**Product**
A floor-mounted, six-axis robot arm for MIG welding, complete with wire feeder, wire spool and torch.

**Who needs it**
- Small fabrication shops that weld frames, gates and trailers in batches and can't find welders.
- They buy from regional dealers, who install and repair with hand tools.

**Performance**
- Reach 2 m, from the first axis to the wrist centre.
- Payload 6 kg, centred 100 mm ahead of the tool face and 60 mm off its axis.
- The three main joints turn at 120°/s or more, the wrist joints at 260°/s.
- The base turns ±155° or more, the torch ±180°.
- Repeatability ±0.1 mm.

**Size and mass**
- At most 290 kg, dressed and with a full spool.
- Forearm and wrist at most 210 mm wide, to work between clamps. No torch cable may catch on the fixture.

**Must fit**
- Plinth: four M16 anchors on a 300 mm square, and two Ø10 pins 150 mm ahead of the first axis and 118 mm to each side.
- Torch mounts: Ø55 spigot, six M4 on a 66 mm circle.
- Wire: 15 kg on a D300 spool, 100 mm wide with a Ø52 bore.
- Air-cooled 350 A torch with a Ø20 cable.
- Supply: 220 V, 3 kW. Cabinet and welding source stand apart.

**Environment and standards**
- Spatter, grinding dust and hose water: IP65.
- ISO 10218-1.

**Service**
- On site, a dealer can change the torch cable and whatever else wears or runs down, and reset the joint zeros.

**Volume and cost**
- 400 a year.
- Factory cost at most €8,000. Tooling for the whole product at most €120,000.

**Our means**
- Machining, sheet-metal and assembly shops of our own. The usual suppliers for forging, moulding, extrusion, every kind of casting, gears, heat treatment, coating, harnesses and electronics.

## Design

**What two metres ask of the shoulder**

The wrist centre has to stand 2 m from the first axis. I set the shoulder 190 mm forward, the lower arm at 810 mm, and the forearm axis 210 mm above the elbow and 987.5 mm long. Stretched, that gives 190 + 810 + 1,010 = 2,010 mm.

The worst static case is the whole arm held out level. With estimated masses, J2 carries 24 kg at 0.40 m (lower arm), 37.5 kg at 0.90 m (elbow with feeder), 16 kg at 1.49 m (forearm), 3 kg at 1.89 m (wrist) and the 6 kg payload at 2.05 m. That makes 85 kg m, or 835 N m. A 3 kW motor on a 141:1 cycloidal reducer is rated at 1,000 N m and peaks at 2,500, so J2 needs no balancer.

**Where the spool and the feeder ride**

A feeder on the floor would push wire through every joint of the arm. One on the elbow leaves only the forearm and wrist to cross, and is worth its 8 kg. The full spool and its holder weigh about 18 kg. On the elbow they would add about 18 × 9.81 × 0.81 = 143 N m and leave only some 20 N m of J2's rating. They ride on the turret instead, and a wire conduit bridges the two moving joints.

**Keeping the torch cable off the fixture**

A cable slung beside the forearm is cheaper but catches on clamps. I run it along the J4 axis and out through J6, which fixes the reducers: J4 has a 40 mm bore and J6 a 30 mm one. A liner with a 24 mm bore guides the Ø20 cable through J6.

The J6 motor can't sit on its own axis. Beside the bore, a 60 mm motor would reach 15 + 60 = 75 mm from the axis, and the fork leaves 55. So it stays in the forearm and drives through two belts, a mitre pair on the J5 axis and a 24:48 spur pair.

**Two motors in a 210 mm forearm**

Each wrist motor is 96 mm long with its encoder. End to end across the arm they take 192 mm before any belt. I lay them across it one behind the other, with J5's belt on the left and J6's two on the right. The width over the covers is 184 mm. Both joints use the same type of motor, motor plate, motor pulley and wrist pulley, which helps the cost.

**Six drives against their loads**

- J1 carries no weight. Its 2 kW motor drives through 33:93 gears and a hollow 36.75:1 reducer, 103.6 in all. The 1,500 N m peak on about 160 kg m², the motor's rotor included, gives 9.4 rad/s², so full speed takes about 0.3 s.
- J3 needs 212 N m for forearm, wrist and payload, against 310 rated. The rest covers the elbow's own 37.5 kg with its centre up to 260 mm off the axis.
- J4 needs about 16 N m for wrist and payload with the wrist bent square, against 55.
- J5 needs the same 16 N m, against 21.
- J6 needs 6 × 9.81 × 0.06 = 3.5 N m, against 15.

Every motor has a brake and an absolute encoder.

**A one-sided arm and its bolts**

A forked lower arm would be stiffer, but it would enclose the J2 and J3 motors. A single cast box on one side leaves them open to the dealer. Twelve M10 hold it at J2: nine at 70 mm radius and three at 49. At 38 kN each and a friction of 0.15 they slip at 38 × 0.777 × 0.15 = 4.4 kN m, well over the peak. Steel load plates keep the screw heads from sinking into the aluminium.

**Stopping the turret**

J1 turns ±175°. A Ø16 pin in the turret meets a steel finger on the base just beyond that. The finger is a separate 42CrMo4 block in a pocket, so a crash costs a block and not a base. Only 6 mm of casting stands in front of the pin, so the turret is ductile iron. J2 lands on a polyurethane pad at each end of its travel, still too small for a fast crash.

**Castings chosen for the tooling limit**

Pressure dies for parts of this size would use up the €120,000, and 400 a year can't pay them back. Ten parts are sand-cast instead. Base and turret are iron, which is cheap and stiff where mass does little harm. From the lower arm outwards they are A356, because every kilogram there loads J2. Sand asks for draft, cored rooms and 3 mm of stock on milled faces. Brackets, connector box and the feeder's case are laser-cut sheet and need no tools of their own. Pulleys and shafts are turned.

**Fifteen lines through one bore**

Power, signals, welding current, gas and air pass J1 in a 50 mm steel sleeve, with an acetal bush at its foot. They make a loose loop under the deck that takes up the twist. The elbow's leads go on in a 30 mm corrugated hose, and the welding line runs up the arm in clips. The feeder's wire drive is at welding voltage, so laminate and bushes insulate it from its earthed case. Hose water could reach it through louvres, so the case has none, and 3 mm of foam in the cover, squeezed to 2 mm, seals it on the chassis.

**Building it, and getting back in**

1. Turret and J1 reducer go onto the base as one unit.
2. J2's drive and the lower arm follow, then the elbow, built on the bench with J3 and J4.
3. Extension, forearm and wrist come next, then the wrist belts, the harness and the covers.
4. Feeder, torch and spool go on last.

For service, the feeder slides back 40 mm to free the torch cable. The wrist belts lie behind the side covers, the J4 belt behind a rear plate, and it comes off once the torch cable and the wrist's plugs are out. The socket plate comes off with ten screws, and the backup cells are on it. A gauge pin sets the zeros of J1 to J3, and a blade in two notches those of J4 to J6. Grease sealed into the wrist's gear room couldn't be renewed on site, so the room has two M6 plugs: new grease goes in at the mitre pair, passes the countershaft's open bearings and comes out over the spur pair.

**The brief, line by line**

- Reach: met, 2,010 mm.
- Payload: met for static load, within the rated torque of all six joints; fast moves with the full load to be tested.
- Speed: met by the ratios at J1 to J5, where the required 120 and 260°/s ask at most 2,820 rpm (J2) of motors rated near 3,000. J1 to J3 turn at 172, 135 and 259°/s, the wrist joints at 294, 294 and 427. J6's top speed asks 5,200 rpm of its motor; the required 260°/s asks 3,150, a little over the 2,980 of its rating (200 W at 0.64 N m), so J6 is to be tested.
- Range: met, ±175° at the base and ±220° at the torch; the life of the cables that twist with them is to be tested.
- Repeatability: to be tested. J1's 0.12 mm of gear backlash alone is 0.12 / 93 / 36.75 × 2,010 = 0.07 mm at full reach, and 0.12 mm with the gear centres 0.11 mm wide.
- Mass: met, 260 kg of 290.
- Width: met, 188 mm of 210, over the extension's gauge pad.
- Torch cable: met along forearm and wrist.
- Plinth, tool face, spool and torch: met, with Ø18 holes on 300 mm and the two Ø10 pins, a Ø55 spigot and six M4 on 66 mm, a Ø51.8 hub, and a 24 mm bore for the Ø20 cable.
- Supply: 220 V met, 3 kW to be tested. The motors add up to 7.3 kW and can't all work at full power together. J2 alone, lifting 835 N m at 135°/s, takes 2 kW before losses, so the controller's limit on their sum has to be worked out.
- IP65: missed for the connector box, which ends 0.5 mm short of the base with no seal between them; to be tested on arm, drives and feeder, as is how warm the wire drive's motor runs in its closed case.
- ISO 10218-1: missed for J1's stop, which has no buffer and can't be adjusted, for J2's undersized pads, and for J3, which has no stop; the rest to be assessed with the cabinet. J4 to J6 have no hard stops either, only the controller's limits.
- Service: met in layout for torch cable, belts, backup cells, zeros and the grease in J1 to J3 and the wrist's gear room, times to be tested, as is a change of the leads that twist with J1; missed for the grease in the reducers of J4 to J6.
- Cost and tooling: not costed; parts and patterns have to be priced at 400 a year. Sand castings, laser-cut sheet and the shared wrist drives serve them.

Some weak spots stay open:

- The wire conduit bows out to about 780 mm beside the first axis and 640 mm behind it. It sweeps a radius of 1,010 mm as J1 turns, and the buyer has yet to say whether the cell has that room.
- The welding line has little slack at the shoulder; its length has to be worked out, then tested over J2's full swing.
- The first castings of turret, forearm and side covers should be cut open to look for voids.

**Joints that can overrun, grease sealed in for life, and a gap at the connector box**

The model below still lacks these five changes. The first three guard people and the last two are in the brief, so all of them hold up its release.

- J1's stop has no buffer, so after a fast crash the turret lug, lower arm and reducers need inspection too. It needs one within the spare 175 − 155 = 20° (0.35 rad), for the arm's 0.5 × 160 × 3.0² = 720 J at full speed and up to 1,500 × 0.35 = 525 J from a motor that still drives; only 13 mm of height is free under the lug, so lug and finger must reach further out to hold it. The standard also wants this stop adjustable, so the base needs further seats for the finger.
- J2's pads must be larger and thicker. The stretched arm brings 0.5 × 106 × 2.36² = 295 J; even over a pad's whole 10 mm that is 41 MPa on its 30 × 24 mm, far too much for polyurethane.
- J3 needs a padded stop at each end, as J2 has, so that a controller fault can't swing the forearm past its range. Where the lugs can stand on lower arm and elbow, and how much energy the pads must take, has to be worked out.
- The reducers of J4 to J6 are greased for life and have no ports, and the new grease in the wrist's gear room comes out before it reaches J6's. Each needs a filling port and an outlet within a dealer's reach. Where their maker can drill them, and how the grease gets there through elbow, forearm and wrist, has to be worked out.
- The connector box needs a seal all round its 0.5 mm gap to the base, to keep hose water and grinding dust off the terminals.

design.py (build123d, millimetres) builds the pieces and their assembly, and ends with product, the parts list, where each made piece names the folder of its shop programs. Its other words: bodies: what moves as one, the first standing still; joins: how the copies of a body hold; joints: a tree, each at 0 in the pose drawn; couples: gears, screws, belts and cables; cables: drawn only; order: each copy with the way it comes from, and how far; show: about six seconds of the product at work; stands: false if it is held, hung or bolted down; mounted: what a wall, door or bench holds; yearly: how many are made in a year; spec: the ratings, loads, sizes and flows of such a product; drives: what moves each axis; tools: tool points with their payload; tolerances: datums, sizes and fits that matter, by piece. Part 1 of 6:

FILE: design.py
"""Six-axis MIG welding robot with a hollow wrist: reach 2 m, payload 6 kg, with wire feeder, spool and torch."""
import math
from bisect import bisect
from collections import namedtuple
from functools import cache
from itertools import accumulate

from build123d import *


# ---------------------------------------------------------------- axes
J2_X, J2_Z = 190, 425
ARM_LENGTH = 810
J4_RISE = 210
FORE_LENGTH = 987.5
J4_FACE = 325                   # from J3 to the output face of the J4 reducer
J5_ANGLE = 56
J3_Z = J2_Z + ARM_LENGTH
J4_Z = J3_Z + J4_RISE

SHOULDER = Pos(J2_X, 0, J2_Z)
ELBOW = Pos(J2_X, 0, J3_Z)
ROLL = Pos(J2_X + J4_FACE, 0, J4_Z)
FORK = Pos(J2_X + FORE_LENGTH, 0, J4_Z)
WRIST = FORK * Rot(0, J5_ANGLE, 0)
HERE = Location()

# ---------------------------------------------------------------- shop practice
DRAFT = 1.5
STOCK = 3                       # on cast faces that are machined
LEAD = 0.5                      # chamfer at seats and shaft ends
EDGE_BREAK = 0.3                # off the edges of the castings' milled faces; like a tumbled edge it isn't drawn
BRUSHED = 0.25                  # off the cut edges of sheet that is too large or too limp to tumble
PLAY = 0.04                     # off every pilot and slip fit
PILOT_PLAY = 0.03               # the h7 pilots of motors and reducers, in H7 seats
TIGHT = 0.04                    # on every press fit
BEARING_FIT = 0.01              # off every bearing's seat in a bore, and on its seat on a shaft that turns
END_PLAY, END_BAND = 0.2, 0.05                  # of a bearing pair between fixed faces, and plus or minus on each length that sets it
GASKET, GASKET_GAP = 1, 0.8
REAM_STOCK = 0.2                # on the diameter of a reamed hole
CORD, GLAND_WIDTH, GLAND_DEPTH = 2, 2.7, 1.6    # O-ring and its step
Thread = namedtuple("Thread", "pitch drill clear head key")
METRIC = {3: Thread(0.5, 2.5, 3.4, 5.5, 2.5), 4: Thread(0.7, 3.3, 4.5, 7, 3), 5: Thread(0.8, 4.2, 5.5, 8.5, 4), 6: Thread(1, 5, 6.6, 10, 5),
          8: Thread(1.25, 6.8, 9, 13, 6), 10: Thread(1.5, 8.5, 11, 16, 8), 12: Thread(1.75, 10.2, 13.5, 18, 10), 14: Thread(2, 12, 15.5, 21, 12),
          16: Thread(1.5, 14.5, 16.5, 24, 14), 20: Thread(1.5, 18.5, 20.5, 30, 17), 25: Thread(1.5, 23.5, 25.5, 32, 0), 32: Thread(1.5, 30.5, 32.5, 40, 0)}


# ---------------------------------------------------------------- faces to draw on: z points out of the metal
def top(z, x=0, y=0):
    return Location(Plane((x, y, z), (1, 0, 0), (0, 0, 1)))


def under(z, x=0, y=0):
    """Its axes are x and -y."""
    return Location(Plane((x, y, z), (1, 0, 0), (0, 0, -1)))


def near(y, x=0, z=0):
    """Faces -y; its axes are x and z."""
    return Location(Plane((x, y, z), (1, 0, 0), (0, -1, 0)))


def far(y, x=0, z=0):
    """Faces +y; its axes are x and -z."""
    return Location(Plane((x, y, z), (1, 0, 0), (0, 1, 0)))


def fore(x, y=0, z=0):
    """Faces +x; its axes are y and z."""
    return Location(Plane((x, y, z), (0, 1, 0), (1, 0, 0)))


def aft(x, y=0, z=0):
    """Faces -x; its axes are y and -z."""
    return Location(Plane((x, y, z), (0, 1, 0), (-1, 0, 0)))


def flank(side, y, x=0, z=0):
    """The face at y on the left (1) or right (-1) side."""
    return far(y, x, z) if side > 0 else near(-y, x, z)


def flipped(shape, side=1):
    """Points or an outline, as drawn on a near face, for the far face."""
    return [(p[0], -p[1], *p[2:]) for p in (shape[::-1] if len(shape[0]) > 2 else shape)] if side > 0 else shape


def polar(r, angle):
    return r * math.cos(math.radians(angle)), r * math.sin(math.radians(angle))


def ring(pcd, count, start=0):
    return [polar(pcd / 2, start + 360 * k / count) for k in range(count)]


def grid(dx, dy):
    return [(i * dx / 2, j * dy / 2) for i, j in ((1, 1), (-1, 1), (-1, -1), (1, -1))]


# ---------------------------------------------------------------- outlines: a band drawn anticlockwise round circles (x, y, r); r < 0 is a hollow
def corners(*points):
    """The circles that round the corners (x, y, r) of a polygon."""
    circles = []
    for before, (x, y, r), after in zip(points[-1:] + points[:-1], points, points[1:] + points[:1]):
        a, b = (Vector(*before[:2]) - Vector(x, y)).normalized(), (Vector(*after[:2]) - Vector(x, y)).normalized()
        centre = Vector(x, y) + (a + b) * (r / abs(a.cross(b).Z))
        circles.append((centre.X, centre.Y, math.copysign(r, b.cross(a).Z)))
    return circles


def oblong(x0, x1, y0, y1, r):
    return corners((x0, y0, r), (x1, y0, r), (x1, y1, r), (x0, y1, r))


def inset(circles, by):
    """The same outline, further in; a corner that would vanish keeps R3."""
    moved = []
    runs = tangents(circles)
    for (x, y, r), (p, q), (s, t) in zip(circles, runs[-1:] + runs[:-1], runs):
        short = 3 - (r - by) if r > 0 else -3 - (r - by)
        if short * r > 0:
            a, b = (p - q).normalized(), (t - s).normalized()
            shift = (a + b) * (abs(short) / abs(a.cross(b).Z))
            x, y, r = x + shift.X, y + shift.Y, r + short
        moved.append((x, y, r - by))
    return moved


def tangents(circles):
    runs = []
    for (xa, ya, ra), (xb, yb, rb) in zip(circles, circles[1:] + circles[:1]):
        angle = math.atan2(yb - ya, xb - xa) - math.acos((ra - rb) / math.hypot(xb - xa, yb - ya))
        out = Vector(math.cos(angle), math.sin(angle))
        runs.append((Vector(xa, ya) + out * ra, Vector(xb, yb) + out * rb))
    return runs


def outline(size):
    """The face of a diameter or of a band."""
    if not isinstance(size, list):
        return Face(Wire(Edge.make_circle(size / 2)))
    runs, edges = tangents(size), []
    for (p, q), (s, _) in zip(runs, runs[1:] + runs[:1]):
        edges += [Edge.make_line(p, q), Edge.make_tangent_arc(q, (q - p).normalized(), s)]
    return Face(Wire(edges))


def polygon(points):
    return Face(Wire.make_polygon([Vector(*p) for p in points]))


# ---------------------------------------------------------------- bodies
def prism(size, at, height, below=0):
    return Solid.extrude(outline(size).moved(Pos(0, 0, -below)), (0, 0, height + below)).moved(at)


def block(x0, x1, y0, y1, z0, z1):
    return Solid.make_box(x1 - x0, y1 - y0, z1 - z0, Plane((x0, y0, z0)))


def slab(size, at, up, down=0, round_up=0, round_down=0, taper=DRAFT):
    """A cast shape: the outline rises from its parting with draft, and its edges are rounded."""
    with BuildPart() as shape:
        for height, radius in ((up, round_up), (-down, round_down)):
            if height:
                with BuildPart():
                    extrude(outline(size), height, dir=(0, 0, 1))
                    draft([f for f in faces() if abs(f.normal_at().Z) < 0.1], Plane.XY, math.copysign(taper, height))
                    if radius:
                        fillet(edges().group_by(Axis.Z)[-1 if height > 0 else 0], radius)
    return shape.part.moved(at)


def section_of(profile):
    """Half a turned section in the XZ plane from points (r, z); a third number rounds that corner."""
    with BuildSketch(Plane.XZ) as half:
        add(polygon([p[:2] for p in profile]))
        for r, z, radius in (p for p in profile if len(p) > 2):
            fillet(half.vertices().sort_by_distance((r, z, 0))[0], radius)
    return half.sketch


def turned(profile, at=HERE):
    with BuildPart() as shape:
        revolve(section_of(profile), Axis.Z)
    return shape.part.moved(at)


def tube(bore, outside, z0, z1):
    return [(bore / 2, z0), (outside / 2, z0), (outside / 2, z1), (bore / 2, z1)]


def stepped(*steps):
    """The profile of a solid round with steps (d, z0, z1)."""
    points = [(0, steps[0][1]), *(p for d, z0, z1 in steps for p in ((d / 2, z0), (d / 2, z1))), (0, steps[-1][2])]
    return [p for p, before in zip(points, [None, *points]) if p != before]


def broken(profile):
    """A profile whose corners (r, z, c) are chamfered by c."""
    points = []
    for before, p, after in zip(profile[-1:] + profile[:-1], profile, profile[1:] + profile[:1]):
        if len(p) == 2:
            points.append(p)
            continue
        for other in (before, after):
            step = p[2] / math.dist(p[:2], other[:2])
            points.append((p[0] + (other[0] - p[0]) * step, p[1] + (other[1] - p[1]) * step))
    return points


def cross_section(x, y0, y1, z0, z1, n, mid):
    """The outline across X at x, widest at height mid. n: 2 an ellipse, 3 full, 6 nearly square, above and below."""
    y, half, edges = (y0 + y1) / 2, (y1 - y0) / 2, []
    for high, power in zip((z1 - mid, z0 - mid), n):
        lean = math.tan(math.radians(2 * DRAFT)) * abs(high) / 2
        turns = [k * math.pi / 400 for k in range(401)]
        rise = [abs(math.sin(t)) ** (2 / power) if 0 < k < 400 else 0 for k, t in enumerate(turns)]
        fine = [Vector(x, y + (half - lean * r) * math.copysign(abs(math.cos(t)) ** (2 / power), math.cos(t)), mid + high * r) for t, r in zip(turns, rise)]
        run = [0, *accumulate((b - a).length for a, b in zip(fine, fine[1:]))]
        spots = [(bisect(run, s := run[-1] * k / 12) - 1, s) for k in range(1, 12)]
        points = [fine[0], *(fine[i] + (fine[i + 1] - fine[i]) * ((s - run[i]) / (run[i + 1] - run[i])) for i, s in spots), fine[-1]]
        ways = [Vector(0, -lean, way * high).normalized() * (run[-1] / 12) for way in (1, -1)]
        edges.append(Edge.make_spline(points, ways, parameters=list(range(13)), scale=False))
    return Wire(edges)


def flowing(rows, at=HERE, mid=0, count=16):
    """A smooth solid along X through rows (x, y0, y1, z0, z1, n above, n below), lofted at even steps so that it doesn't bulge."""
    steps = [math.hypot(b[0] - a[0], max(abs(v - u) for u, v in zip(a[1:5], b[1:5]))) for a, b in zip(rows, rows[1:])]
    rates = [[(v - u) / h for u, v in zip(a, b)] for a, b, h in zip(rows, rows[1:], steps)]
    slopes = [rates[0], *([2 * p * q / (p + q) if p * q > 0 else 0 for p, q in zip(a, b)] for a, b in zip(rates, rates[1:])), rates[-1]]
    sections = []
    for i in range(count):
        s, k = i * sum(steps) / (count - 1), 0
        while k < len(steps) - 1 and s > steps[k]:
            s, k = s - steps[k], k + 1
        t, h = s / steps[k], steps[k]
        r = [(1 + 2 * t) * (1 - t) ** 2 * a + t * (1 - t) ** 2 * h * p + t * t * (3 - 2 * t) * b + t * t * (t - 1) * h * q for a, b, p, q in zip(rows[k], rows[k + 1], slopes[k], slopes[k + 1])]
        sections.append(cross_section(*r[:5], r[5:], mid))
    return Solid.make_loft(sections).moved(at)


# ---------------------------------------------------------------- machined features
# kind: face, bore (clearance), seat (a fit, with a lead-in), undercut (behind a wall), drill (through), blind (drilled, with its point), ream, tap (blind), thread (tapped through)
# size: a diameter or an outline; the cut runs from `above` over its face to `depth` under it; `island` stays
Cut = namedtuple("Cut", "kind at size depth above island", defaults=(0, 0, 0))
HOLES = ("drill", "blind", "ream", "tap", "thread")


def faced(at, size, above=2 * STOCK, island=0):
    return Cut("face", at, size, 0, above, island)


def o_ring_step(at, pilot):
    return Cut("bore", at, pilot + 2 * GLAND_WIDTH, GLAND_DEPTH)


def tap_drill_depth(cut):
    return cut.depth + 3 * METRIC[cut.size].pitch


def cutter(cut):
    if cut.kind == "tap":
        r, core, deep = cut.size / 2, METRIC[cut.size].drill / 2, tap_drill_depth(cut)
        profile = [(0, cut.above), (r, cut.above), (r, -cut.depth), (core, -cut.depth), (core, -deep), (0, -deep - core * math.tan(math.radians(20)))]
    elif cut.kind == "ream":
        r, core, deep = cut.size / 2, (cut.size - REAM_STOCK) / 2, cut.depth + 1
        profile = [(0, cut.above), (r, cut.above), (r, -cut.depth), (core, -cut.depth), (core, -deep), (0, -deep - core * math.tan(math.radians(20)))]
    elif cut.kind == "blind":
        r = cut.size / 2
        profile = [(0, cut.above), (r, cut.above), (r, -cut.depth), (0, -cut.depth - r * math.tan(math.radians(31)))]
    elif cut.kind == "seat":
        r = cut.size / 2
        profile = [(0, 0), (r + LEAD, 0), (r, -LEAD), (r, -cut.depth), (0, -cut.depth)]
    elif cut.island:
        profile = tube(cut.island, cut.size, -cut.depth, cut.above)
    else:
        return prism(cut.size, cut.at, cut.above, cut.depth)
    return Solid.revolve(polygon([(r, 0, z) for r, z in profile]), 360, Axis.Z).moved(cut.at)


def machine(cuts):
    """Takes the cuts from the part that is being built: the large ones in turn, then the holes."""
    holes = [c for c in cuts if c.kind in HOLES]
    for cut in cuts:
        if cut.kind not in HOLES:
            add(cutter(cut), mode=Mode.SUBTRACT)
    if holes:
        add([cutter(c) for c in holes], mode=Mode.SUBTRACT)


class Screws:
    """A pattern of like screws. Their heads bear on `face`, and `grip` lies between the head and the tapped piece."""

    def __init__(self, m, length, grip, face, points=((0, 0),), norm="ISO4762"):
        self.m, self.length, self.grip, self.norm = m, length, grip, norm
        self.places = [face * Pos(*p) for p in points]
        self.name = f"{norm} M{m}x{length}"

    def seen(self, frame, down=0):
        return [frame.inverse() * p * Pos(0, 0, -down) for p in self.places]

    def clear(self, frame=HERE, above=0):
        return [Cut("drill", p, METRIC[self.m].clear, self.grip + 0.5, above) for p in self.seen(frame)]

    def sunk(self, frame, depth):
        return [Cut("bore", p, math.ceil(METRIC[self.m].head + 1), depth, 0.5) for p in self.seen(frame, -depth)]

    def tapped(self, frame=HERE, through=0):
        deep = through + 0.5 if through else math.ceil(self.length - self.grip + 1.5 * METRIC[self.m].pitch)
        return [Cut("thread" if through else "tap", p, self.m, deep) for p in self.seen(frame, self.grip)]

    def copies(self):
        return [p * screw(self.norm, self.m, self.length) for p in self.places]


class Dowel:
    """A pin across the joint `face`, pressed into the piece under it. In the piece over it a radial slot takes it, so that it clocks and leaves the centring to the pilot."""

    def __init__(self, d, length, face, point, proud=None):
        self.d, self.length, self.at = d, length, face * Pos(*point) * Rot(0, 0, math.degrees(math.atan2(point[1], point[0])))
        self.name, self.proud = f"ISO2338 {d}x{length}", proud or length / 2

    def pressed(self, frame=HERE):
        return Cut("ream", frame.inverse() * self.at, self.d, self.length - self.proud + 1)

    def slipped(self, frame=HERE):
        r = (self.d + PILOT_PLAY) / 2
        return Cut("bore", frame.inverse() * self.at * under(0), [(-0.5, 0, r), (0.5, 0, r)], self.proud + 1)

    def copy(self):
        return self.at * Pos(0, 0, self.proud - self.length) * dowel(self.d, self.length)


def threads(cuts):
    return [{"male": False, "d": c.size, "pitch": METRIC[c.size].pitch, "from": list(c.at.position), "to": list((c.at * Pos(0, 0, -c.depth)).position)}
            for c in cuts if c.kind in ("tap", "thread")]


# ---------------------------------------------------------------- bought drives, catalogue sizes
Motor = namedtuple("Motor", "side length cap pilot pcd m flange shaft shaft_length watts torque grams")
J1_MOTOR = Motor(130, 145, 56, 110, 145, 8, 12, 22, 55, 2000, 6.4, 9000)
J2_MOTOR = Motor(130, 195, 56, 110, 145, 8, 12, 22, 55, 3000, 9.5, 12500)
J3_MOTOR = Motor(110, 140, 46, 95, 130, 8, 12, 19, 55, 1500, 4.8, 6200)
J4_MOTOR = Motor(60, 100, 26, 50, 70, 5, 8, 14, 33, 400, 1.27, 1700)
WRIST_MOTOR = Motor(60, 76, 20, 50, 70, 4, 8, 11, 31, 200, 0.64, 1200)

# z runs from the output face to the input. output: (diameter, depth); front, flange, pilot, back: (diameter, z at which that step of the case ends)
Reducer = namedtuple("Reducer", "output proud front flange pilot back bore recess input ratio grams")
J1_REDUCER = Reducer((170, 36), 5, (200, 30), (250, 54), (200, 72), (130, 73), 58, None, [(80, 30, 40), (86, 40, 46), (80, 46, 66), (118, 66, 78), (80, 78, 85)], 36.75, 19500)
J2_REDUCER = Reducer((160, 32), 5, (190, 17), (222, 39), (186, 51), (124, 65), 0, None, [(28, 22, 34), (40, 34, 88)], 141, 13900)
J3_REDUCER = Reducer((128, 36), 5, (156, 38), (190, 60), (150, 70), (108, 76), 0, None, [(24, 42, 58), (34, 58, 123)], 81, 9300)
J4_REDUCER = Reducer((110, 19), 3, (120, 14), (142, 28), (116, 38), (104, 58), 40, (52, 2.5), [(48, 20, 24), (84, 24, 33), (48, 33, 78)], 50, 3100)
J5_REDUCER = Reducer((48, 16), 3, (62, 24), (79, 32), (44, 36), (24, 38), 0, (20, 3), [(10, 18, 22), (30, 22, 30), (10, 30, 56)], 50, 680)
J6_REDUCER = Reducer((74, 15), 5, (99, 6), (99, 17), (76, 30), (60, 38), 30, (45, 3), [(36, 3, 18), (60, 18, 25), (36, 25, 50)], 30, 950)     # its hollow shaft runs right through
CYCLOIDAL = (J1_REDUCER, J2_REDUCER, J3_REDUCER)
WRIST_PLUGS = (8.5, -8.5)                       # power and encoder, side by side on the caps of the wrist motors
SHOULDER_LENGTH = 7                             # collar on the shafts of the large motors
KEY_WIDTH, KEY_PROUD, FLAT = 6, 2.5, 0.5
Key = namedtuple("Key", "shaft width proud length")
J4_MOTOR_KEY, WRIST_MOTOR_KEY, WRIST_KEY, J4_KEY = Key(J4_MOTOR.shaft, 5, 2, 20), Key(WRIST_MOTOR.shaft, 4, 1.5, 20), Key(10, 3, 1.2, 10), Key(48, 6, 1.5, 14)     # DIN 6885
MOTOR_KEYS, KEY_ROOM = {J4_MOTOR: J4_MOTOR_KEY, WRIST_MOTOR: WRIST_MOTOR_KEY}, 0.3
BEARINGS = {"688": (8, 16, 5, 10.6), "6800": (10, 19, 5, 12.9), "6901": (12, 24, 6, 15.8), "6808": (40, 52, 7, 44), "6812": (60, 78, 10, 66), "6814": (70, 90, 10, 77)}
SHAFT_SEAT = {size: (bore + BEARING_FIT) / 2 for size, (bore, *_) in BEARINGS.items()}                      # radius under an inner ring that turns
BELT_PITCH, BELT_LINE, BELT_BACK, BELT_TOOTH, PULLEY_RIM = 5, 0.57, 1.7, 3, 1.5                             # HTD 5M
GROOVE_DEPTH, GROOVE_ROOT, GROOVE_FLARE, GROOVE_TIP = 2.2, 1.6, 6, 0.5                                      # its groove, H5M of ISO 13050
J4_TEETH, WRIST_TEETH = (32, 40), (20, 22)
J4_BELT_WIDTH, WRIST_BELT_WIDTH = 15, 9
THINNING = {2: 0.06, 1: 0.08}                   # off each tooth, by module. The J1 pair binds if its centres close by 0.16; its backlash is 0.07 at full reach
PORT_D, PORT_RING = 8, 11                       # the grease passage through a carrier, and its O-ring
ZERO_PIN = 5                                    # the gauge pin that sets the zeros of J1 to J3

# ---------------------------------------------------------------- base
BASE_TOP, BASE_R, BASE_WALL = 160, 152, 11
FOOT, FOOT_H, ANCHOR_SPAN, ANCHOR_D = 350, 26, 300, 18
FOOT_RELIEF = (110, 9)
ANCHOR_SEAT, ANCHOR_SUNK = 30, 1.5
FLOOR_PIN, FLOOR_PINS = 10, [(150, 118), (150, -118)]           # two pins place the robot on its plinth
BASE_BACK, BASE_HALF = -190, 131
DECK = (92, 113)
J1_FACE = 110
BOTTOM_D, BOTTOM_THICK, BOTTOM_SEAT, BOTTOM_MOUTH = 272, 3, 13, 236             # the plate that closes the cable room
ENTRY_X, ENTRY_Z, ENTRY_WINDOW, ENTRY_THICK = -154, 58, (112, 46), 17           # size 24B cable entry into that room
BUSH_SEAT, BUSH_FLANGE = 56, (64, 3)            # the bush under the sleeve
J1_PORT_R, J1_PORT_ANGLE = 76, 100
WEEP_D, CUP_WEEP_ANGLE, CUP_WEEP_DEPTH = 8, 80, 54              # a weep hole lets water out of the reducer's cup, below its seal
STOP_BLOCK_X, STOP_BLOCK_HALF, STOP_BLOCK_Z, STOP_FINGER = (BASE_BACK, -162), 35, 142, (18, 14, 11)     # finger: length, width, height
BOX_BACK, BOX_HALF, BOX_Z, SHEET = -272, 133, (4, 160), 2
# The sockets and the battery board are on a screwed plate over a window in the box's rear wall
BOX_WINDOW, BOX_WINDOW_Z, SOCKET_PLATE_RIM, SOCKET_PLATE_THICK = (208, 118), 83, 14, 3
FOAM, FOAM_GAP = 3, 2
SOCKET_FACE = BOX_BACK - FOAM_GAP - SOCKET_PLATE_THICK

# ---------------------------------------------------------------- turret
TURRET_UNDER, TURRET_TOP, DISC_R, DISC_TOP, TURRET_R = 164, 236, 168, 182, 150
J1_MODULE, J1_PINION_TEETH, J1_GEAR_TEETH = 2, 33, 93
J1_MOTOR_ANGLE, J1_MOTOR_Z = 140, 255
J1_MOTOR_XY = polar(J1_MODULE * (J1_PINION_TEETH + J1_GEAR_TEETH) / 2, J1_MOTOR_ANGLE)
J1_GEAR_Z, J1_GEAR_WIDTH = 188, 16
J1_GEAR_REGISTER, J1_GEAR_HUB, J1_GEAR_PCD = 8, 76, 104         # depth of its register, the bearing's shoulder, and its screws, whose heads pass the bearing
J1_BEARING_Z, J1_SEAL_Z, SLEEVE_D, SLEEVE_BORE, SLEEVE_TOP = 209, 222, 56, 50, 232
J1_RELIEF = (84, 1.5)                           # over the bearing's inner ring, so that the shoulder bears on the outer ring only
J1_DATUM_BORE = 60                              # bored with the reducer's seat; the motor's seat is placed from it
DRUM_R, DRUM_NEAR, DRUM_FAR, DRUM_BOSS_R = 124, -98, -40, 92
J2_MOTOR_Y, SHOULDER_RING_THICK = -10, 1.5
SIDE_BOX, SIDE_BOX_Y, LID_THICK = (-129, -18, 185, 264), -160, 3
SIDE_BOX_WEEP = (-100, -150)                    # in its floor, as the box is open to the turret's top
SIDE_BOX_MID = ((SIDE_BOX[0] + SIDE_BOX[1]) / 2, (SIDE_BOX[2] + SIDE_BOX[3]) / 2)
RIB = corners((-94, 215, 3), (125, 215, 3), (125, 426, 3), (40, 426, 4), (40, 369, 4), (-94, 295, 4))
RIB_Y, RIB_THICK = -82, 28
ARCH_X, ARCH_Z, ARCH_R = 62, 273, 32
UPRIGHT = [(168, 60, 165, -104, 104, 2.4, 2.4), (205, 70, 191, -103, 92, 2.8, 3), (245, 88, 217, -100, 52, 3, 4), (285, 97, 242, -98, -6, 3.5, 5),
           (325, 97, 266, -97, -42, 5, 6), (372, 97, 294, -96, -44, 6, 6)]          # z, x from and to, y from and to, fullness
UPRIGHT_ROOM = [(240, 70, 190, -76, 26, 3, 3), (262, 72, 203, -76, 4, 3, 3), (288, 76, 200, -74, -36, 3, 3)]
STOP_R, STOP_PIN, LUG_Z, LUG_FRONT, LUG_HALF = 183, (16, 40), (173, 214), 197, 24
J1_ZERO_X, J1_ZERO_PAD = -181, (-189, 190)      # the pad's end and top
CLAMP_Z, CLAMP_D, CLAMP_THICK, CLAMP_EARS = 235, 72, 8, ring(88, 2, 50)         # the lead clamp over the sleeve
POST_Y = 148
FIXTURE_HOLES = [polar(DISC_R - 9, a) for a in (62, 186)]       # they hold the turret on the mill
HOSE_START, HOSE_HOLDER_SCREW = (66, 281), (18, 262)

# ---------------------------------------------------------------- spool, on the turret
SPOOL_X, SPOOL_Z, SPOOL_Y, SPOOL_D, SPOOL_WIDTH, SPOOL_BORE = -66, 422, 245, 300, 100, 52       # D300 spool
GUARD_D, GUARD_Y = 336, (SPOOL_Y - 17, SPOOL_Y + SPOOL_WIDTH + 17)
POST_WIDTH, POST_THICK, POST_Z = 56, 12, (188, 468)
SPOOL_PLATE, SPOOL_PLATE_THICK = (-136, -15, 376, 472), 5
CONDUIT_ANGLE, CONDUIT_REACH, CONDUIT_ARM_WIDTH, CONDUIT_ARM_THICK = 146, 197, 92, 5
SPOOL_BOLT_R, SPOOL_SPARE_HOLES = 36, [(-38, -32), (38, -32)]
SPOOL_PLATE_Y = CONDUIT_ARM_Y = POST_Y + POST_THICK + SPOOL_PLATE_THICK
SPINDLE_START = CONDUIT_ARM_Y + CONDUIT_ARM_THICK

# ---------------------------------------------------------------- lower arm, from J2
ARM_FACE = -105                                 # output faces of the J2 and J3 reducers
ARM = [(0, 0, 100), (938, 375, -900), (637, 560, -600), (0, ARM_LENGTH, 78), (2895, 300, 3000)]
# The bevel along its front edge, which runs out round the two ends: the outline from which it rises, how far under the face that lies, and its slope
ARM_BEVEL, ARM_BEVEL_DEPTH, ARM_BEVEL_ANGLE = [(-12, 0, 122), (938, 375, -895), (637, 560, -595), (-10, ARM_LENGTH, 96), (2870, 300, 3000)], 12, 24
ARM_OUT, ARM_IN, ARM_FLOOR, ARM_WALL, ARM_GRIP = -180, -110, -123, 10, 16
ARM_MID = (ARM_OUT + ARM_IN) / 2
ARM_WINDOWS = [[(0, 0, 87), (19, 147, 16), (-56, 144, 10)], [(0, ARM_LENGTH, 64), (-56, 664, 10), (2, 662, 13)]]
J2_BOLT_GROUPS = (90, 210, 330)
J2_BOLT_PAD = [(67, -38, 8), (72, -20, 10), (74, 0, 11), (72, 20, 10), (67, 38, 8), (45, 9, 8), (45, -9, 8)]
J3_BOLT_ROW = [(37, -28), (41, 0), (37, 28)]
J3_BOLT_PAD, J3_PLATE_THICK = [(39, -28, 15.5), (39, 28, 15.5)], 5
CLIP_Z, WELD_CABLE_X, WELD_CABLE_D, CLIP_SCREW_X = (218, 403, 588), -71, 18, -51
TIE_HOLES = [(-30, 122), (8, 118), (-42, 690), (-4, 690)]      # for the hose's ties, behind it
STOP_BAR_CORNERS, STOP_BAR_Y = [(-60, 153), (12, 153), (48, 174), (32, 202), (-71, 202), (-86, 193)], (-108, -72)      # the J2 stop
STOP_BOSS, STOP_BOSS_Y = corners((-62, 151, 5), (13, 151, 5), (55, 175, 6), (36, 209, 6), (-73, 209, 6), (-94, 196, 6)), -104
STOP_PAD, LOAD_PLATE_THICK = (30, 24, 10), 3
J2_ZERO, J3_ZERO = polar(118, 95), polar(87.5, 247.5)

# ---------------------------------------------------------------- elbow, from J3
J3_DRUM_R, J3_SEAT, J3_MOTOR_Y = 95, -45, 25
FEEDER_SEAT = 95
FEEDER_PAD = corners((0, 0, 5), (117, 55, 5), (117, FEEDER_SEAT + STOCK, 3), (-93, FEEDER_SEAT + STOCK, 3), (-93, 82, 8), (-76, 46, 5))
NECK = [(22, -88, 60, -42, 24, 4, 4), (60, -76, 76, -43, 26, 4, 4), (115, -34, 94, -45, 36, 4, 4), (165, 8, 150, -48, 48, 4, 4),
        (221, 48, 200, -54, 54, 4, 4), (266, 68, 215, -58, 58, 4, 4)]               # x, z from and to, y from and to, fullness
NECK_ROOM = [(104, -18, 70, -28, 18, 3, 3), (165, 24, 118, -37, 37, 3.5, 3.5), (221, 61, 134, -43, 43, 3.5, 3.5), (258, 78, 134, -44, 44, 3.5, 3.5)]
CHIN = corners((240, 72, 6), (286, 72, 10), (303, 150, 5), (240, 150, 5))
J4_R, J4_FRONT, J4_BACK = 93, J4_FACE - 2, 158
J4_STEPS = [(72, 182), (85, 191), (85, 227), (92, 231)]
J4_TOP_PAD = (229, 274, 104)
BOSS = corners((186, 99, 8), (268, 99, 8), (303, 256, 9), (181, 256, 9))
BOSS_Y, ELBOW_COVER_Y = -92, -113
BOSS_ROOM = corners((203, 112, 6), (258, 112, 6), (272, 180, 20), (272, 243, 8), (200, 243, 8))
ELBOW_COVER_SPOTS = [(190, 238), (291, 238), (193, 114), (263.5, 114)]
HOSE_AT, HOSE_D = (222, 138), 30
J4_MOTOR_Y, BELT_CASE_FRONT, BELT_CASE_FLOOR = 128, 207, 198
BELT_CASE = [(0, 0, 72.5), (150, -30, 22), (150, 30, 22)]
J4_BEARING_X, J4_BELT_X = 202, 181
ZERO_PAD = (14, 28, -96)                        # length, height, y
SEALING_PLATE_THICK, J4_PLATE_THICK, J4_PLATE_LIP = 3, 9, (176, 184)
ELBOW_GLANDS, ELBOW_GLAND_Y = [(232, 102), (198, 86)], 60
WRIST_SOCKETS, J4_SHAFT_HOLE = [(-48.5, 12), (-48.5, -12)], 55  # in the floor of the belt case

# ---------------------------------------------------------------- wire feeder, from J3
FEEDER_X, FEEDER_Y, FEEDER_Z, FEEDER_BEVEL, FEEDER_SKIN = (-202, 108), (-85, 67), (137, 338), 23, 1.5
BAR_X, BAR = (-149, 50), 14
BRACKET_X, BRACKET_HALF, BRACKET_TOP, RAIL_X, RAIL_Z, BRACKET_SHEET = (-50, 60), 45, 127, (-158, 60), (110, 133), 3
RAIL_HOLE_Z, RAIL_PITCH, RAIL_SCREW_X, FEEDER_SLIDE = 117, 14, (-2, 52), 40     # the feeder slides back for a change of the torch cable
RAIL_HOLES = (7, 5, 5, 5, 7, 5, 5)
DRIVE_INSULATION, DRIVE_FOOT = 4, 4
FEET = [(x, y) for x in (-182, 86) for y in (-66, 55)]
INLET_Z, GAS_Z, GAS_Y, PLUG_AT = 198, 152, -58, (-174, -39)

# ---------------------------------------------------------------- extension, from the J4 output
EXTENSION_LENGTH, EXTENSION_FLANGE = 222, 12
EXTENSION = [(11, -89, 89, -89, 89, 2, 2), (19, -78, 78, -76, 80, 2.1, 2.3), (33, -68, 68, -66, 74, 3, 3.6), (62, -64, 64, -62, 73, 5, 6),
             (180, -64, 64, -51, 73, 5, 6), (200, -64, 64, -49, 79, 4, 6), (EXTENSION_LENGTH + 5, -64, 64, -48, 80, 3.4, 6)]
EXTENSION_FLAT = [(38, 110, 3), (42, 70, 3), (60, 62, 40), (168, 62, 60), (196, 69, 3)]         # the flat in each side, from above
EXTENSION_GRIP, EXTENSION_BORE, J4_SEAT = 14, 46, (80, 6)       # the J4 output screws' seat is faced from behind, through the bore
EXTENSION_ROOM = [(EXTENSION_GRIP + STOCK, -46, 46, -46, 46, 2, 2), (40, -54, 54, -53, 60, 2.5, 3), (70, -54, 54, -53, 64, 2.8, 4), (170, -54, 54, -44, 64, 2.8, 4), (196, -46, 46, -41, 48, 2, 2)]
FOREARM_SPIGOT, FOREARM_BORE = 50, 40

# ---------------------------------------------------------------- forearm, from the wrist centre
FOREARM_BACK = J4_FACE + EXTENSION_LENGTH - FORE_LENGTH
FOREARM = [(0, 0, 54), *corners((8, 53, 1), (-220, 85, 1200), (-350, 96, 500), (-418, 98, 13), (-430, 56, 40), (-412, -42, 13), (-322, -42, 100), (-235, -7, 200),
                                (-105, -17, 350), (-18, -51, 1))[1:-1]]
FOREARM_HALF, COVER_HALF, COVER_WALL, COVER_SIDE, COVER_BOSS, GASKET_WIDTH = 64, 92, 4, 5.5, 16, 13
WEB_IN, WEB_OUT, CHEEK_IN, CHEEK_START = 44, 52, 55, -102
FOREARM_LUGS = [(44, 34), (33, -42)]
COVER_SPOTS = [(-422, 51), (-409, -19), (-350, 90), (-220, 78), (-90, 61), *FOREARM_LUGS, (-90, -18), (-220, -4), (-350, -36)]
COVER_NOTCH_ANGLES = [180, 190, 88, 84, 82, 38, -52, -100, -88, -88]
MOTOR_Z, J5_MOTOR_X, J6_MOTOR_X, IDLER_AT = 44, -372, -304, (-205, 33)
ROOM_BACK, ROOM_FRONT, ROOM_WALL, ACCESS_D = -420, -266, 10, 14     # the motor room, and the driver's holes in its front wall
SCREW_PAD_D, SCREW_SEAT_X, SEAT_CUTTER = 19, -418, (50, 20)     # the forearm screws' pads, faced by a disc cutter inside that room
NECK_WAY = [(SCREW_SEAT_X + SEAT_CUTTER[0] / 2, z, 11.5) for z in (-10, 20)]    # for its neck, in the right web
J5_FACE, J5_SPIGOT, J5_BOSS_R = 28, 2.5, 50
PLATE_THICK, SLOT_TRAVEL = 5, 2.5
MOTOR_PLATE_SLOTS, IDLER_SLOTS = [(-20, -39), (20, -39), (0, -52)], [(-25, 12), (-25, -12), (26, 0)]
INNER_BELT_Y, OUTER_BELT_Y = 62, 74

# ---------------------------------------------------------------- wrist, from its centre; x along J6
HEAD_R, HEAD_BACK, HEAD_FRONT = 53.5, 58, 113
J6_FACE, FLANGE_FACE = 116, 128
EAR_IN, GEAR_ARM_OUT = 18, -52
HEAD_PAD_END, HEAD_PAD_HALF = 110, 26
HEAD_BOSS, J6_SEAL, J6_SEAL_X, J6_RING, J6_RING_X = 54, (28, 35, 4), 59.5, 96, 102.5      # the seals of the gear room
SPUR_MODULE, J6_PINION_TEETH, J6_GEAR_TEETH = 1, 24, 48
COUNTER_Y = -SPUR_MODULE * (J6_PINION_TEETH + J6_GEAR_TEETH) / 2
MITRE_TEETH, MITRE_BACK = 20, 21                # module 1; from the apex to the back of the hub
MITRE_PIN, MITRE_PIN_Z, MITRE_HUB = (3, 14), 16.5, 16           # through hub and shaft
COUNTER_BEARING_X, SPUR_X, SPUR_WIDTH = (25, 55), 66, 8
FLANGE_D, FLANGE_SPIGOT, FLANGE_BORE, FLANGE_PCD = 80, 55, 45, 66
ADAPTER_STEP, ADAPTER_END, SENSOR_END, HOLDER_END = 146, 165, 243, 310
NECK_D, NECK_CORNER, NECK_BEND, NECK_RADIUS, NECK_END, NOZZLE_END = 20, 362, 30, 60, 86, 185
TORCH_CABLE_D = 20


# ================================================================ where the drives stand
J1_AT = top(J1_FACE)
J2_AT = SHOULDER * far(ARM_FACE)
J3_AT = ELBOW * far(ARM_FACE)
J4_AT = ROLL * aft(0)
J5_AT = FORK * far(J5_FACE)
J6_AT = WRIST * aft(J6_FACE)
J1_MOTOR_AT = top(J1_MOTOR_Z, *J1_MOTOR_XY)
J2_MOTOR_AT = SHOULDER * far(J2_MOTOR_Y) * Rot(0, 0, 90)
J3_MOTOR_AT = ELBOW * far(J3_MOTOR_Y)
J4_PLATE_AT = ELBOW * fore(BELT_CASE_FRONT + GASKET_GAP, J4_MOTOR_Y, J4_RISE)
J4_MOTOR_AT = J4_PLATE_AT * Pos(0, 0, J4_PLATE_THICK) * Rot(0, 0, -90)
J5_PLATE_AT = FORK * far(WEB_OUT, J5_MOTOR_X, MOTOR_Z) * Rot(0, 0, 180)
J6_PLATE_AT = FORK * near(-WEB_OUT, J6_MOTOR_X, MOTOR_Z)
J5_MOTOR_AT, J6_MOTOR_AT = (p * Rot(180, 0, 90) for p in (J5_PLATE_AT, J6_PLATE_AT))
IDLER_SEAT_AT = FORK * near(-WEB_OUT, *IDLER_AT)
J1_GEAR_AT = top(J1_GEAR_Z) * Rot(0, 0, J1_MOTOR_ANGLE)
J1_ROTOR_AT = J1_MOTOR_AT * Rot(0, 0, J1_MOTOR_ANGLE)
J1_PINION_AT = top(J1_GEAR_Z - 2, *J1_MOTOR_XY) * Rot(0, 0, J1_MOTOR_ANGLE)
J4_PULLEY_AT = ELBOW * fore(J4_BELT_X - 1, 0, J4_RISE) * Rot(0, 0, 180)
J4_MOTOR_PULLEY_AT = J4_MOTOR_AT * Pos(0, 0, J4_BELT_X - 1 - PULLEY_RIM - BELT_CASE_FRONT - GASKET_GAP - J4_PLATE_THICK)
J5_MOTOR_PULLEY_AT = J5_MOTOR_AT * Pos(0, 0, WEB_OUT - OUTER_BELT_Y + 2) * Rot(180, 0, 0)
J6_MOTOR_PULLEY_AT = J6_MOTOR_AT * Pos(0, 0, WEB_OUT - INNER_BELT_Y + 2) * Rot(180, 0, 0)
PULLEY_OUT = OUTER_BELT_Y + WRIST_BELT_WIDTH + 2
J5_PULLEY_AT = J5_AT * Pos(0, 0, PULLEY_OUT - J5_FACE) * Rot(180, 0, 0)
JOURNAL_AT = WRIST * near(GEAR_ARM_OUT)
MITRE_SHAFT_AT = WRIST * near(COUNTER_Y) * Rot(0, 0, 180 / MITRE_TEETH)
J6_PULLEY_AT = MITRE_SHAFT_AT * Pos(0, 0, PULLEY_OUT + COUNTER_Y) * Rot(180, 0, 0)
COUNTER_AT = WRIST * fore(0, COUNTER_Y)
FLANGE_AT = WRIST * fore(J6_FACE)
ADAPTER_AT = WRIST * fore(FLANGE_FACE)
NOZZLE_AT = WRIST * Pos(NECK_CORNER, 0, 0) * Rot(0, NECK_BEND, 0) * fore(0)
SPOOL_AT = far(0, SPOOL_X, SPOOL_Z)
CONDUIT_ARM_AT = Pos(SPOOL_X, 0, SPOOL_Z) * Rot(0, -CONDUIT_ANGLE, 0)
CONDUIT_GUIDE_AT = CONDUIT_ARM_AT * fore(CONDUIT_REACH, SPOOL_Y + SPOOL_WIDTH / 2)
Socket = namedtuple("Socket", "at length holes window")
POWER_SOCKET, SIGNAL_SOCKET = Socket(aft(SOCKET_FACE, -33, 120), 140, grid(130, 32), 112), Socket(aft(SOCKET_FACE, -56, 63), 93, grid(83, 32), 66)      # sizes 24B and 10B
SOCKET_PLATE_AT = aft(BOX_BACK - FOAM_GAP, 0, BOX_WINDOW_Z)
ENTRY_AT = aft(ENTRY_X, 0, ENTRY_Z)
WELD_SOCKET_AT, FEEDER_SOCKET_AT, GAS_INLET_AT, AIR_INLET_AT = (aft(SOCKET_FACE, y, z) for y, z in ((14, 44), (14, 81), (56, 34), (88, 34)))
BOARD_SIZE, BOARD_HOLES, BOARD_THICK, BOARD_PLUG_Y, STANDOFF = (96, 64), grid(86, 54), 1.6, -23, 10
STANDOFFS_AT, EARTH_AT = fore(SOCKET_FACE, 71, 93) * Rot(0, 0, -90), top(BOX_Z[0], -240, 85)
HOOD_STUDS_AT = [top(BOX_Z[1] - SHEET, -250, y) for y in (-45, -15)]
CELL_HOLDERS, HOLDER_PEGS = [(-20, 19), (-20, 0.5)], [(2.75, 6), (49.23, -6)]      # Keystone 2460 AA holders
BOARD_AT = STANDOFFS_AT * Pos(0, 0, STANDOFF)
FEEDER_FLOOR = FEEDER_Z[0] + SHEET
INLET_AT, VALVE_AT = ELBOW * aft(FEEDER_X[0] + 2, 0, INLET_Z), ELBOW * fore(FEEDER_X[0] + 2 + SHEET, GAS_Y, GAS_Z + 4)
TORCH_SOCKET_AT, AIR_NIPPLE_AT = ELBOW * fore(FEEDER_X[1] - 2, 0, J4_RISE), ELBOW * fore(FEEDER_X[1] - 2, GAS_Y, GAS_Z + 4)
FEEDER_PLUG_AT, FEEDER_EARTH_AT = ELBOW * under(FEEDER_Z[0], *PLUG_AT), ELBOW * fore(FEEDER_X[0] + 2, -45, 255)
WRIST_SOCKETS_AT = [ELBOW * aft(BELT_CASE_FLOOR + 1, y, J4_RISE + z) for y, z in WRIST_SOCKETS]
TURRET_GLAND_AT = near(SIDE_BOX_Y - GASKET_GAP - LID_THICK, *SIDE_BOX_MID)
HOSE_FITTING_AT = ELBOW * near(ELBOW_COVER_Y + 1.6, *HOSE_AT)

# ================================================================ screws
# Every screw and set screw that has no lock nut or lock washer is set with medium thread lock, which isn't drawn
PANEL_SPOTS, PANEL_SPACER_LENGTH = grid(246, 126), BASE_BACK - BOX_BACK - SHEET
PANEL_SCREWS, PANEL_SPACERS = Screws(5, 10, SHEET, aft(BOX_BACK, 0, 82), PANEL_SPOTS), Screws(5, 10, 0, aft(BASE_BACK, 0, 82), PANEL_SPOTS)
SOCKET_PLATE_SPOTS = [(i * (BOX_WINDOW[0] + SOCKET_PLATE_RIM) / 6, j * (BOX_WINDOW[1] + SOCKET_PLATE_RIM) / 2) for i in (-3, -1, 1, 3) for j in (-1, 0, 1) if j or abs(i) == 3]
SOCKET_PLATE_SCREWS = Screws(4, 12, SOCKET_PLATE_THICK + FOAM_GAP + SHEET, SOCKET_PLATE_AT * Pos(0, 0, SOCKET_PLATE_THICK), SOCKET_PLATE_SPOTS, "ISO7380")
SOCKET_SCREWS = [Screws(4, 16, 4 + SOCKET_PLATE_THICK, s.at * Pos(0, 0, 4), s.holes) for s in (POWER_SOCKET, SIGNAL_SOCKET)]
BOARD_SCREWS = Screws(3, 6, BOARD_THICK, BOARD_AT * Pos(0, 0, BOARD_THICK), BOARD_HOLES)
BOTTOM_SCREWS = Screws(5, 12, BOTTOM_THICK + GASKET_GAP, under(BOTTOM_SEAT - GASKET_GAP - BOTTOM_THICK), ring(254, 6), "ISO7380")
ENTRY_SCREWS = Screws(5, 25, ENTRY_THICK, ENTRY_AT * Pos(0, 0, ENTRY_THICK), grid(130, 32))
BASE_EARTH_SCREW, ARM_EARTH_SCREW = (Screws(5, 10, 2, at) for at in (aft(ENTRY_X - 2, 40, 100) * Rot(0, 0, -90), SHOULDER * near(ARM_FLOOR - 1, -22, 700) * Rot(0, 0, 180)))
STOP_BLOCK_SCREWS = Screws(10, 20, 7, top(STOP_BLOCK_Z + 7, sum(STOP_BLOCK_X) / 2), [(0, 22), (0, -22)])
J1_CARRIER_SCREWS = Screws(12, 35, J1_FACE - DECK[0], under(DECK[0]), ring(130, 9))
J1_CASE_SCREWS = Screws(12, 40, 24, under(TURRET_UNDER - 24), ring(232, 8, 22.5 - J1_MOTOR_ANGLE))
J1_GEAR_SCREWS = Screws(6, 16, 9, J1_GEAR_AT * Pos(0, 0, 9), ring(J1_GEAR_PCD, 6))
J1_PINION_SCREW = Screws(6, 20, 6, J1_PINION_AT * under(8))
J1_MOTOR_SCREWS = Screws(8, 25, J1_MOTOR.flange, J1_MOTOR_AT * Pos(0, 0, J1_MOTOR.flange), ring(J1_MOTOR.pcd, 4, 45))
CLAMP_SCREWS = Screws(5, 16, CLAMP_THICK, top(CLAMP_Z + CLAMP_THICK), CLAMP_EARS)
LID_SCREWS = Screws(4, 12, LID_THICK + GASKET_GAP, TURRET_GLAND_AT, grid(98, 67), "ISO7380")
HOSE_HOLDER_SCREWS = Screws(6, 20, 8, far(RIB_Y + RIB_THICK / 2 + 7, *HOSE_HOLDER_SCREW))
POST_SCREWS = Screws(8, 25, POST_THICK, far(POST_Y + POST_THICK, SPOOL_X, 220), grid(30, 36))
SPOOL_PLATE_SCREW = Screws(6, 30, SPINDLE_START - POST_Y, near(POST_Y, SPOOL_X, SPOOL_Z + SPOOL_BOLT_R))
CONDUIT_ARM_SCREWS = Screws(6, 20, SPOOL_PLATE_THICK + CONDUIT_ARM_THICK, near(POST_Y + POST_THICK, SPOOL_X, SPOOL_Z), ring(2 * SPOOL_BOLT_R, 2))
SPINDLE_SCREW = Screws(12, 40, SPINDLE_START - POST_Y, near(POST_Y, SPOOL_X, SPOOL_Z))
J2_CASE_SCREWS = Screws(8, 45, 26, SHOULDER * far(DRUM_FAR), ring(206, 16, 11.25))
J2_MOTOR_SCREWS = Screws(8, 25, J2_MOTOR.flange, J2_MOTOR_AT * Pos(0, 0, J2_MOTOR.flange), ring(J2_MOTOR.pcd, 4, 45))
J2_OUTPUT_SCREWS = Screws(10, 40, ARM_GRIP + LOAD_PLATE_THICK, SHOULDER * near(ARM_FACE - ARM_GRIP - LOAD_PLATE_THICK),
                          [polar(r, a + b) for a in J2_BOLT_GROUPS for r, b in ((70, -16), (70, 0), (70, 16), (49, 0))])
J2_GEAR_SCREW, J3_GEAR_SCREW = (Screws(6, length, length - 12.5, at * under(reducer.input[0][1])) for length, at, reducer in ((30, J2_AT, J2_REDUCER), (45, J3_AT, J3_REDUCER)))
STOP_BAR_SCREWS = Screws(10, 40, 25, SHOULDER * far(STOP_BAR_Y[0] + 25, -18, 180), [(x, 0) for x in (-38, 0, 38)])
CLIP_FACE, CLIP_SHEET, CLIP_WIDTH = ARM_OUT - 1, 1.5, 12
CLIP_SCREWS = Screws(4, 10, CLIP_SHEET, SHOULDER * near(CLIP_FACE - CLIP_SHEET), [(CLIP_SCREW_X, z) for z in CLIP_Z])

J3_OUTPUT_SCREWS = Screws(14, 45, ARM_GRIP + J3_PLATE_THICK, ELBOW * near(ARM_FACE - ARM_GRIP - J3_PLATE_THICK), [(s * x, z) for s in (1, -1) for x, z in J3_BOLT_ROW])
J3_CASE_SCREWS = Screws(8, 40, 22, ELBOW * near(J3_SEAT - 22), ring(175, 16, 11.25))
J3_MOTOR_SCREWS = Screws(8, 25, J3_MOTOR.flange, J3_MOTOR_AT * Pos(0, 0, J3_MOTOR.flange), ring(J3_MOTOR.pcd, 4, 45))
J4_CASE_SCREWS = Screws(5, 25, 14, ROLL * fore(-J4_REDUCER.front[1]), ring(131, 12, 15))
SEAT_WASHER = 1.6
J4_OUTPUT_SCREWS = Screws(6, 25, EXTENSION_GRIP + SEAT_WASHER, ROLL * fore(EXTENSION_GRIP + SEAT_WASHER), ring(66, 8, 22.5))
J4_MOTOR_SCREWS = Screws(5, 16, J4_MOTOR.flange, J4_MOTOR_AT * Pos(0, 0, J4_MOTOR.flange), ring(J4_MOTOR.pcd, 4, 45))
J4_PLATE_SCREWS = Screws(5, 20, J4_PLATE_THICK + GASKET_GAP, J4_PLATE_AT * Pos(0, 0, J4_PLATE_THICK), grid(28, 74))
JACK_SCREW = Screws(4, 20, 8, ELBOW * far(BELT_CASE[1][0] + BELT_CASE[1][2] + 20, BELT_CASE_FRONT - 7, J4_RISE))
SEALING_PLATE_AT = ELBOW * aft(J4_BACK - GASKET_GAP, 0, J4_RISE)
SEALING_SCREWS = Screws(4, 12, SEALING_PLATE_THICK + GASKET_GAP, SEALING_PLATE_AT * Pos(0, 0, SEALING_PLATE_THICK),
                        [(y, s * z) for y, z in (polar(67, 150), polar(67, 90), (82, 55.5), (161.5, 41.5)) for s in (1, -1)], "ISO7380")
ELBOW_COVER_SCREWS = Screws(5, 20, 10, ELBOW * near(BOSS_Y - 10), ELBOW_COVER_SPOTS)
LOCK_WASHER, BUSH_D, BUSH_RIM = 2.5, 9, 2
BRACKET_SCREWS = Screws(8, 20, BRACKET_SHEET + LOCK_WASHER, ELBOW * top(FEEDER_SEAT + BRACKET_SHEET + LOCK_WASHER, 0, -7), grid(66, 34))
RAIL_SCREWS = [Screws(5, 12, 1 + 2 * BRACKET_SHEET, ELBOW * flank(s, BRACKET_HALF + 1, 0, RAIL_HOLE_Z), [(x, 0) for x in RAIL_SCREW_X]) for s in (1, -1)]
DRIVE_Z = FEEDER_FLOOR + BAR + DRIVE_INSULATION
FEEDER_SPOTS = [(x, y) for x in BAR_X for y in (-24, 24)]
FEEDER_SCREWS = Screws(6, 45, DRIVE_Z + DRIVE_FOOT - RAIL_Z[1] + BRACKET_SHEET + 2 * BUSH_RIM, ELBOW * top(DRIVE_Z + DRIVE_FOOT + BUSH_RIM), FEEDER_SPOTS)
FEEDER_COVER_SCREWS = [Screws(4, 10, FEEDER_SKIN + FOAM_GAP, ELBOW * flank(s, s * y, 0, FEEDER_FLOOR + BAR / 2), [(x, 0) for x in BAR_X], "ISO7380") for s, y in zip((-1, 1), FEEDER_Y)]
FOOT_SCREWS = Screws(4, 10, SHEET, ELBOW * top(FEEDER_FLOOR), FEET)
BLANKING_SCREW = Screws(5, 10, 0, ROLL * top(62, 190, -34))
FOREARM_SPOTS = [(s * y, z) for y, z in ((34, 0), (26, 50)) for s in (1, -1)]
FOREARM_SCREWS = Screws(8, 40, SCREW_SEAT_X + SEAT_WASHER - FOREARM_BACK, FORK * fore(SCREW_SEAT_X + SEAT_WASHER), FOREARM_SPOTS)
COVER_SCREWS = [Screws(4, 20, 12, FORK * flank(s, FOREARM_HALF + 12), flipped(COVER_SPOTS, s)) for s in (1, -1)]
WRIST_MOTOR_SCREWS = [Screws(4, 14, WRIST_MOTOR.flange, p * Pos(0, 0, WRIST_MOTOR.flange), ring(WRIST_MOTOR.pcd, 4, 45)) for p in (J5_MOTOR_AT, J6_MOTOR_AT)]
PLATE_SCREWS = [Screws(4, 12, PLATE_THICK, p * Pos(0, 0, PLATE_THICK), MOTOR_PLATE_SLOTS) for p in (J5_PLATE_AT, J6_PLATE_AT)]
IDLER_SEAT_SCREWS = Screws(4, 12, PLATE_THICK, IDLER_SEAT_AT * Pos(0, 0, PLATE_THICK), IDLER_SLOTS)
AXLE_END, WASHER = 30 + END_PLAY, 0.8           # the idler's screw clamps the axle, and leaves the bearings free
IDLER_SCREW = Screws(4, 30, AXLE_END + WASHER - PLATE_THICK, IDLER_SEAT_AT * Pos(0, 0, AXLE_END + WASHER), norm="ISO7380")
J5_CASE_SCREWS = Screws(4, 16, 8, J5_AT * Pos(0, 0, J5_REDUCER.flange[1]), ring(71, 8, 22.5))
J5_DOWEL_SPOT, *J5_OUTPUT_SPOTS = ring(36, 6)
J5_OUTPUT_SCREWS = Screws(5, 16, J5_FACE - EAR_IN, WRIST * near(EAR_IN), J5_OUTPUT_SPOTS)
JOURNAL_SCREWS = Screws(3, 20, 14, JOURNAL_AT * Pos(0, 0, 14), ring(31, 6, 90)[:4])
J6_CASE_SCREWS = Screws(4, 16, 7, WRIST * fore(J6_FACE - 10), ring(89, 6, 30))
FLANGE_SCREWS = Screws(4, 16, 7, FLANGE_AT * Pos(0, 0, 7), ring(FLANGE_PCD, 6, 30))
ADAPTER_SCREWS = Screws(4, 20, 12, ADAPTER_AT * Pos(0, 0, 12), ring(FLANGE_PCD, 6))
SENSOR_SCREWS = [Screws(5, 20, 10, ADAPTER_AT * Rot(0, 0, a) * fore(50, 0, 27), norm="ISO7380") for a in (30, 150, 270)]
NECK_SCREWS = [Screws(5, 16, 0, WRIST * Pos(252, 0, 0) * Rot(a, 0, 0) * top(NECK_D / 2 + 16)) for a in (0, 90)]


def set_screw(m, length, at, height, tip):
    """A set screw across the axis of `at`, on its +x side, with its tip at that radius."""
    return Screws(m, length, 0, at * fore(tip + length, 0, height), norm="ISO4026")
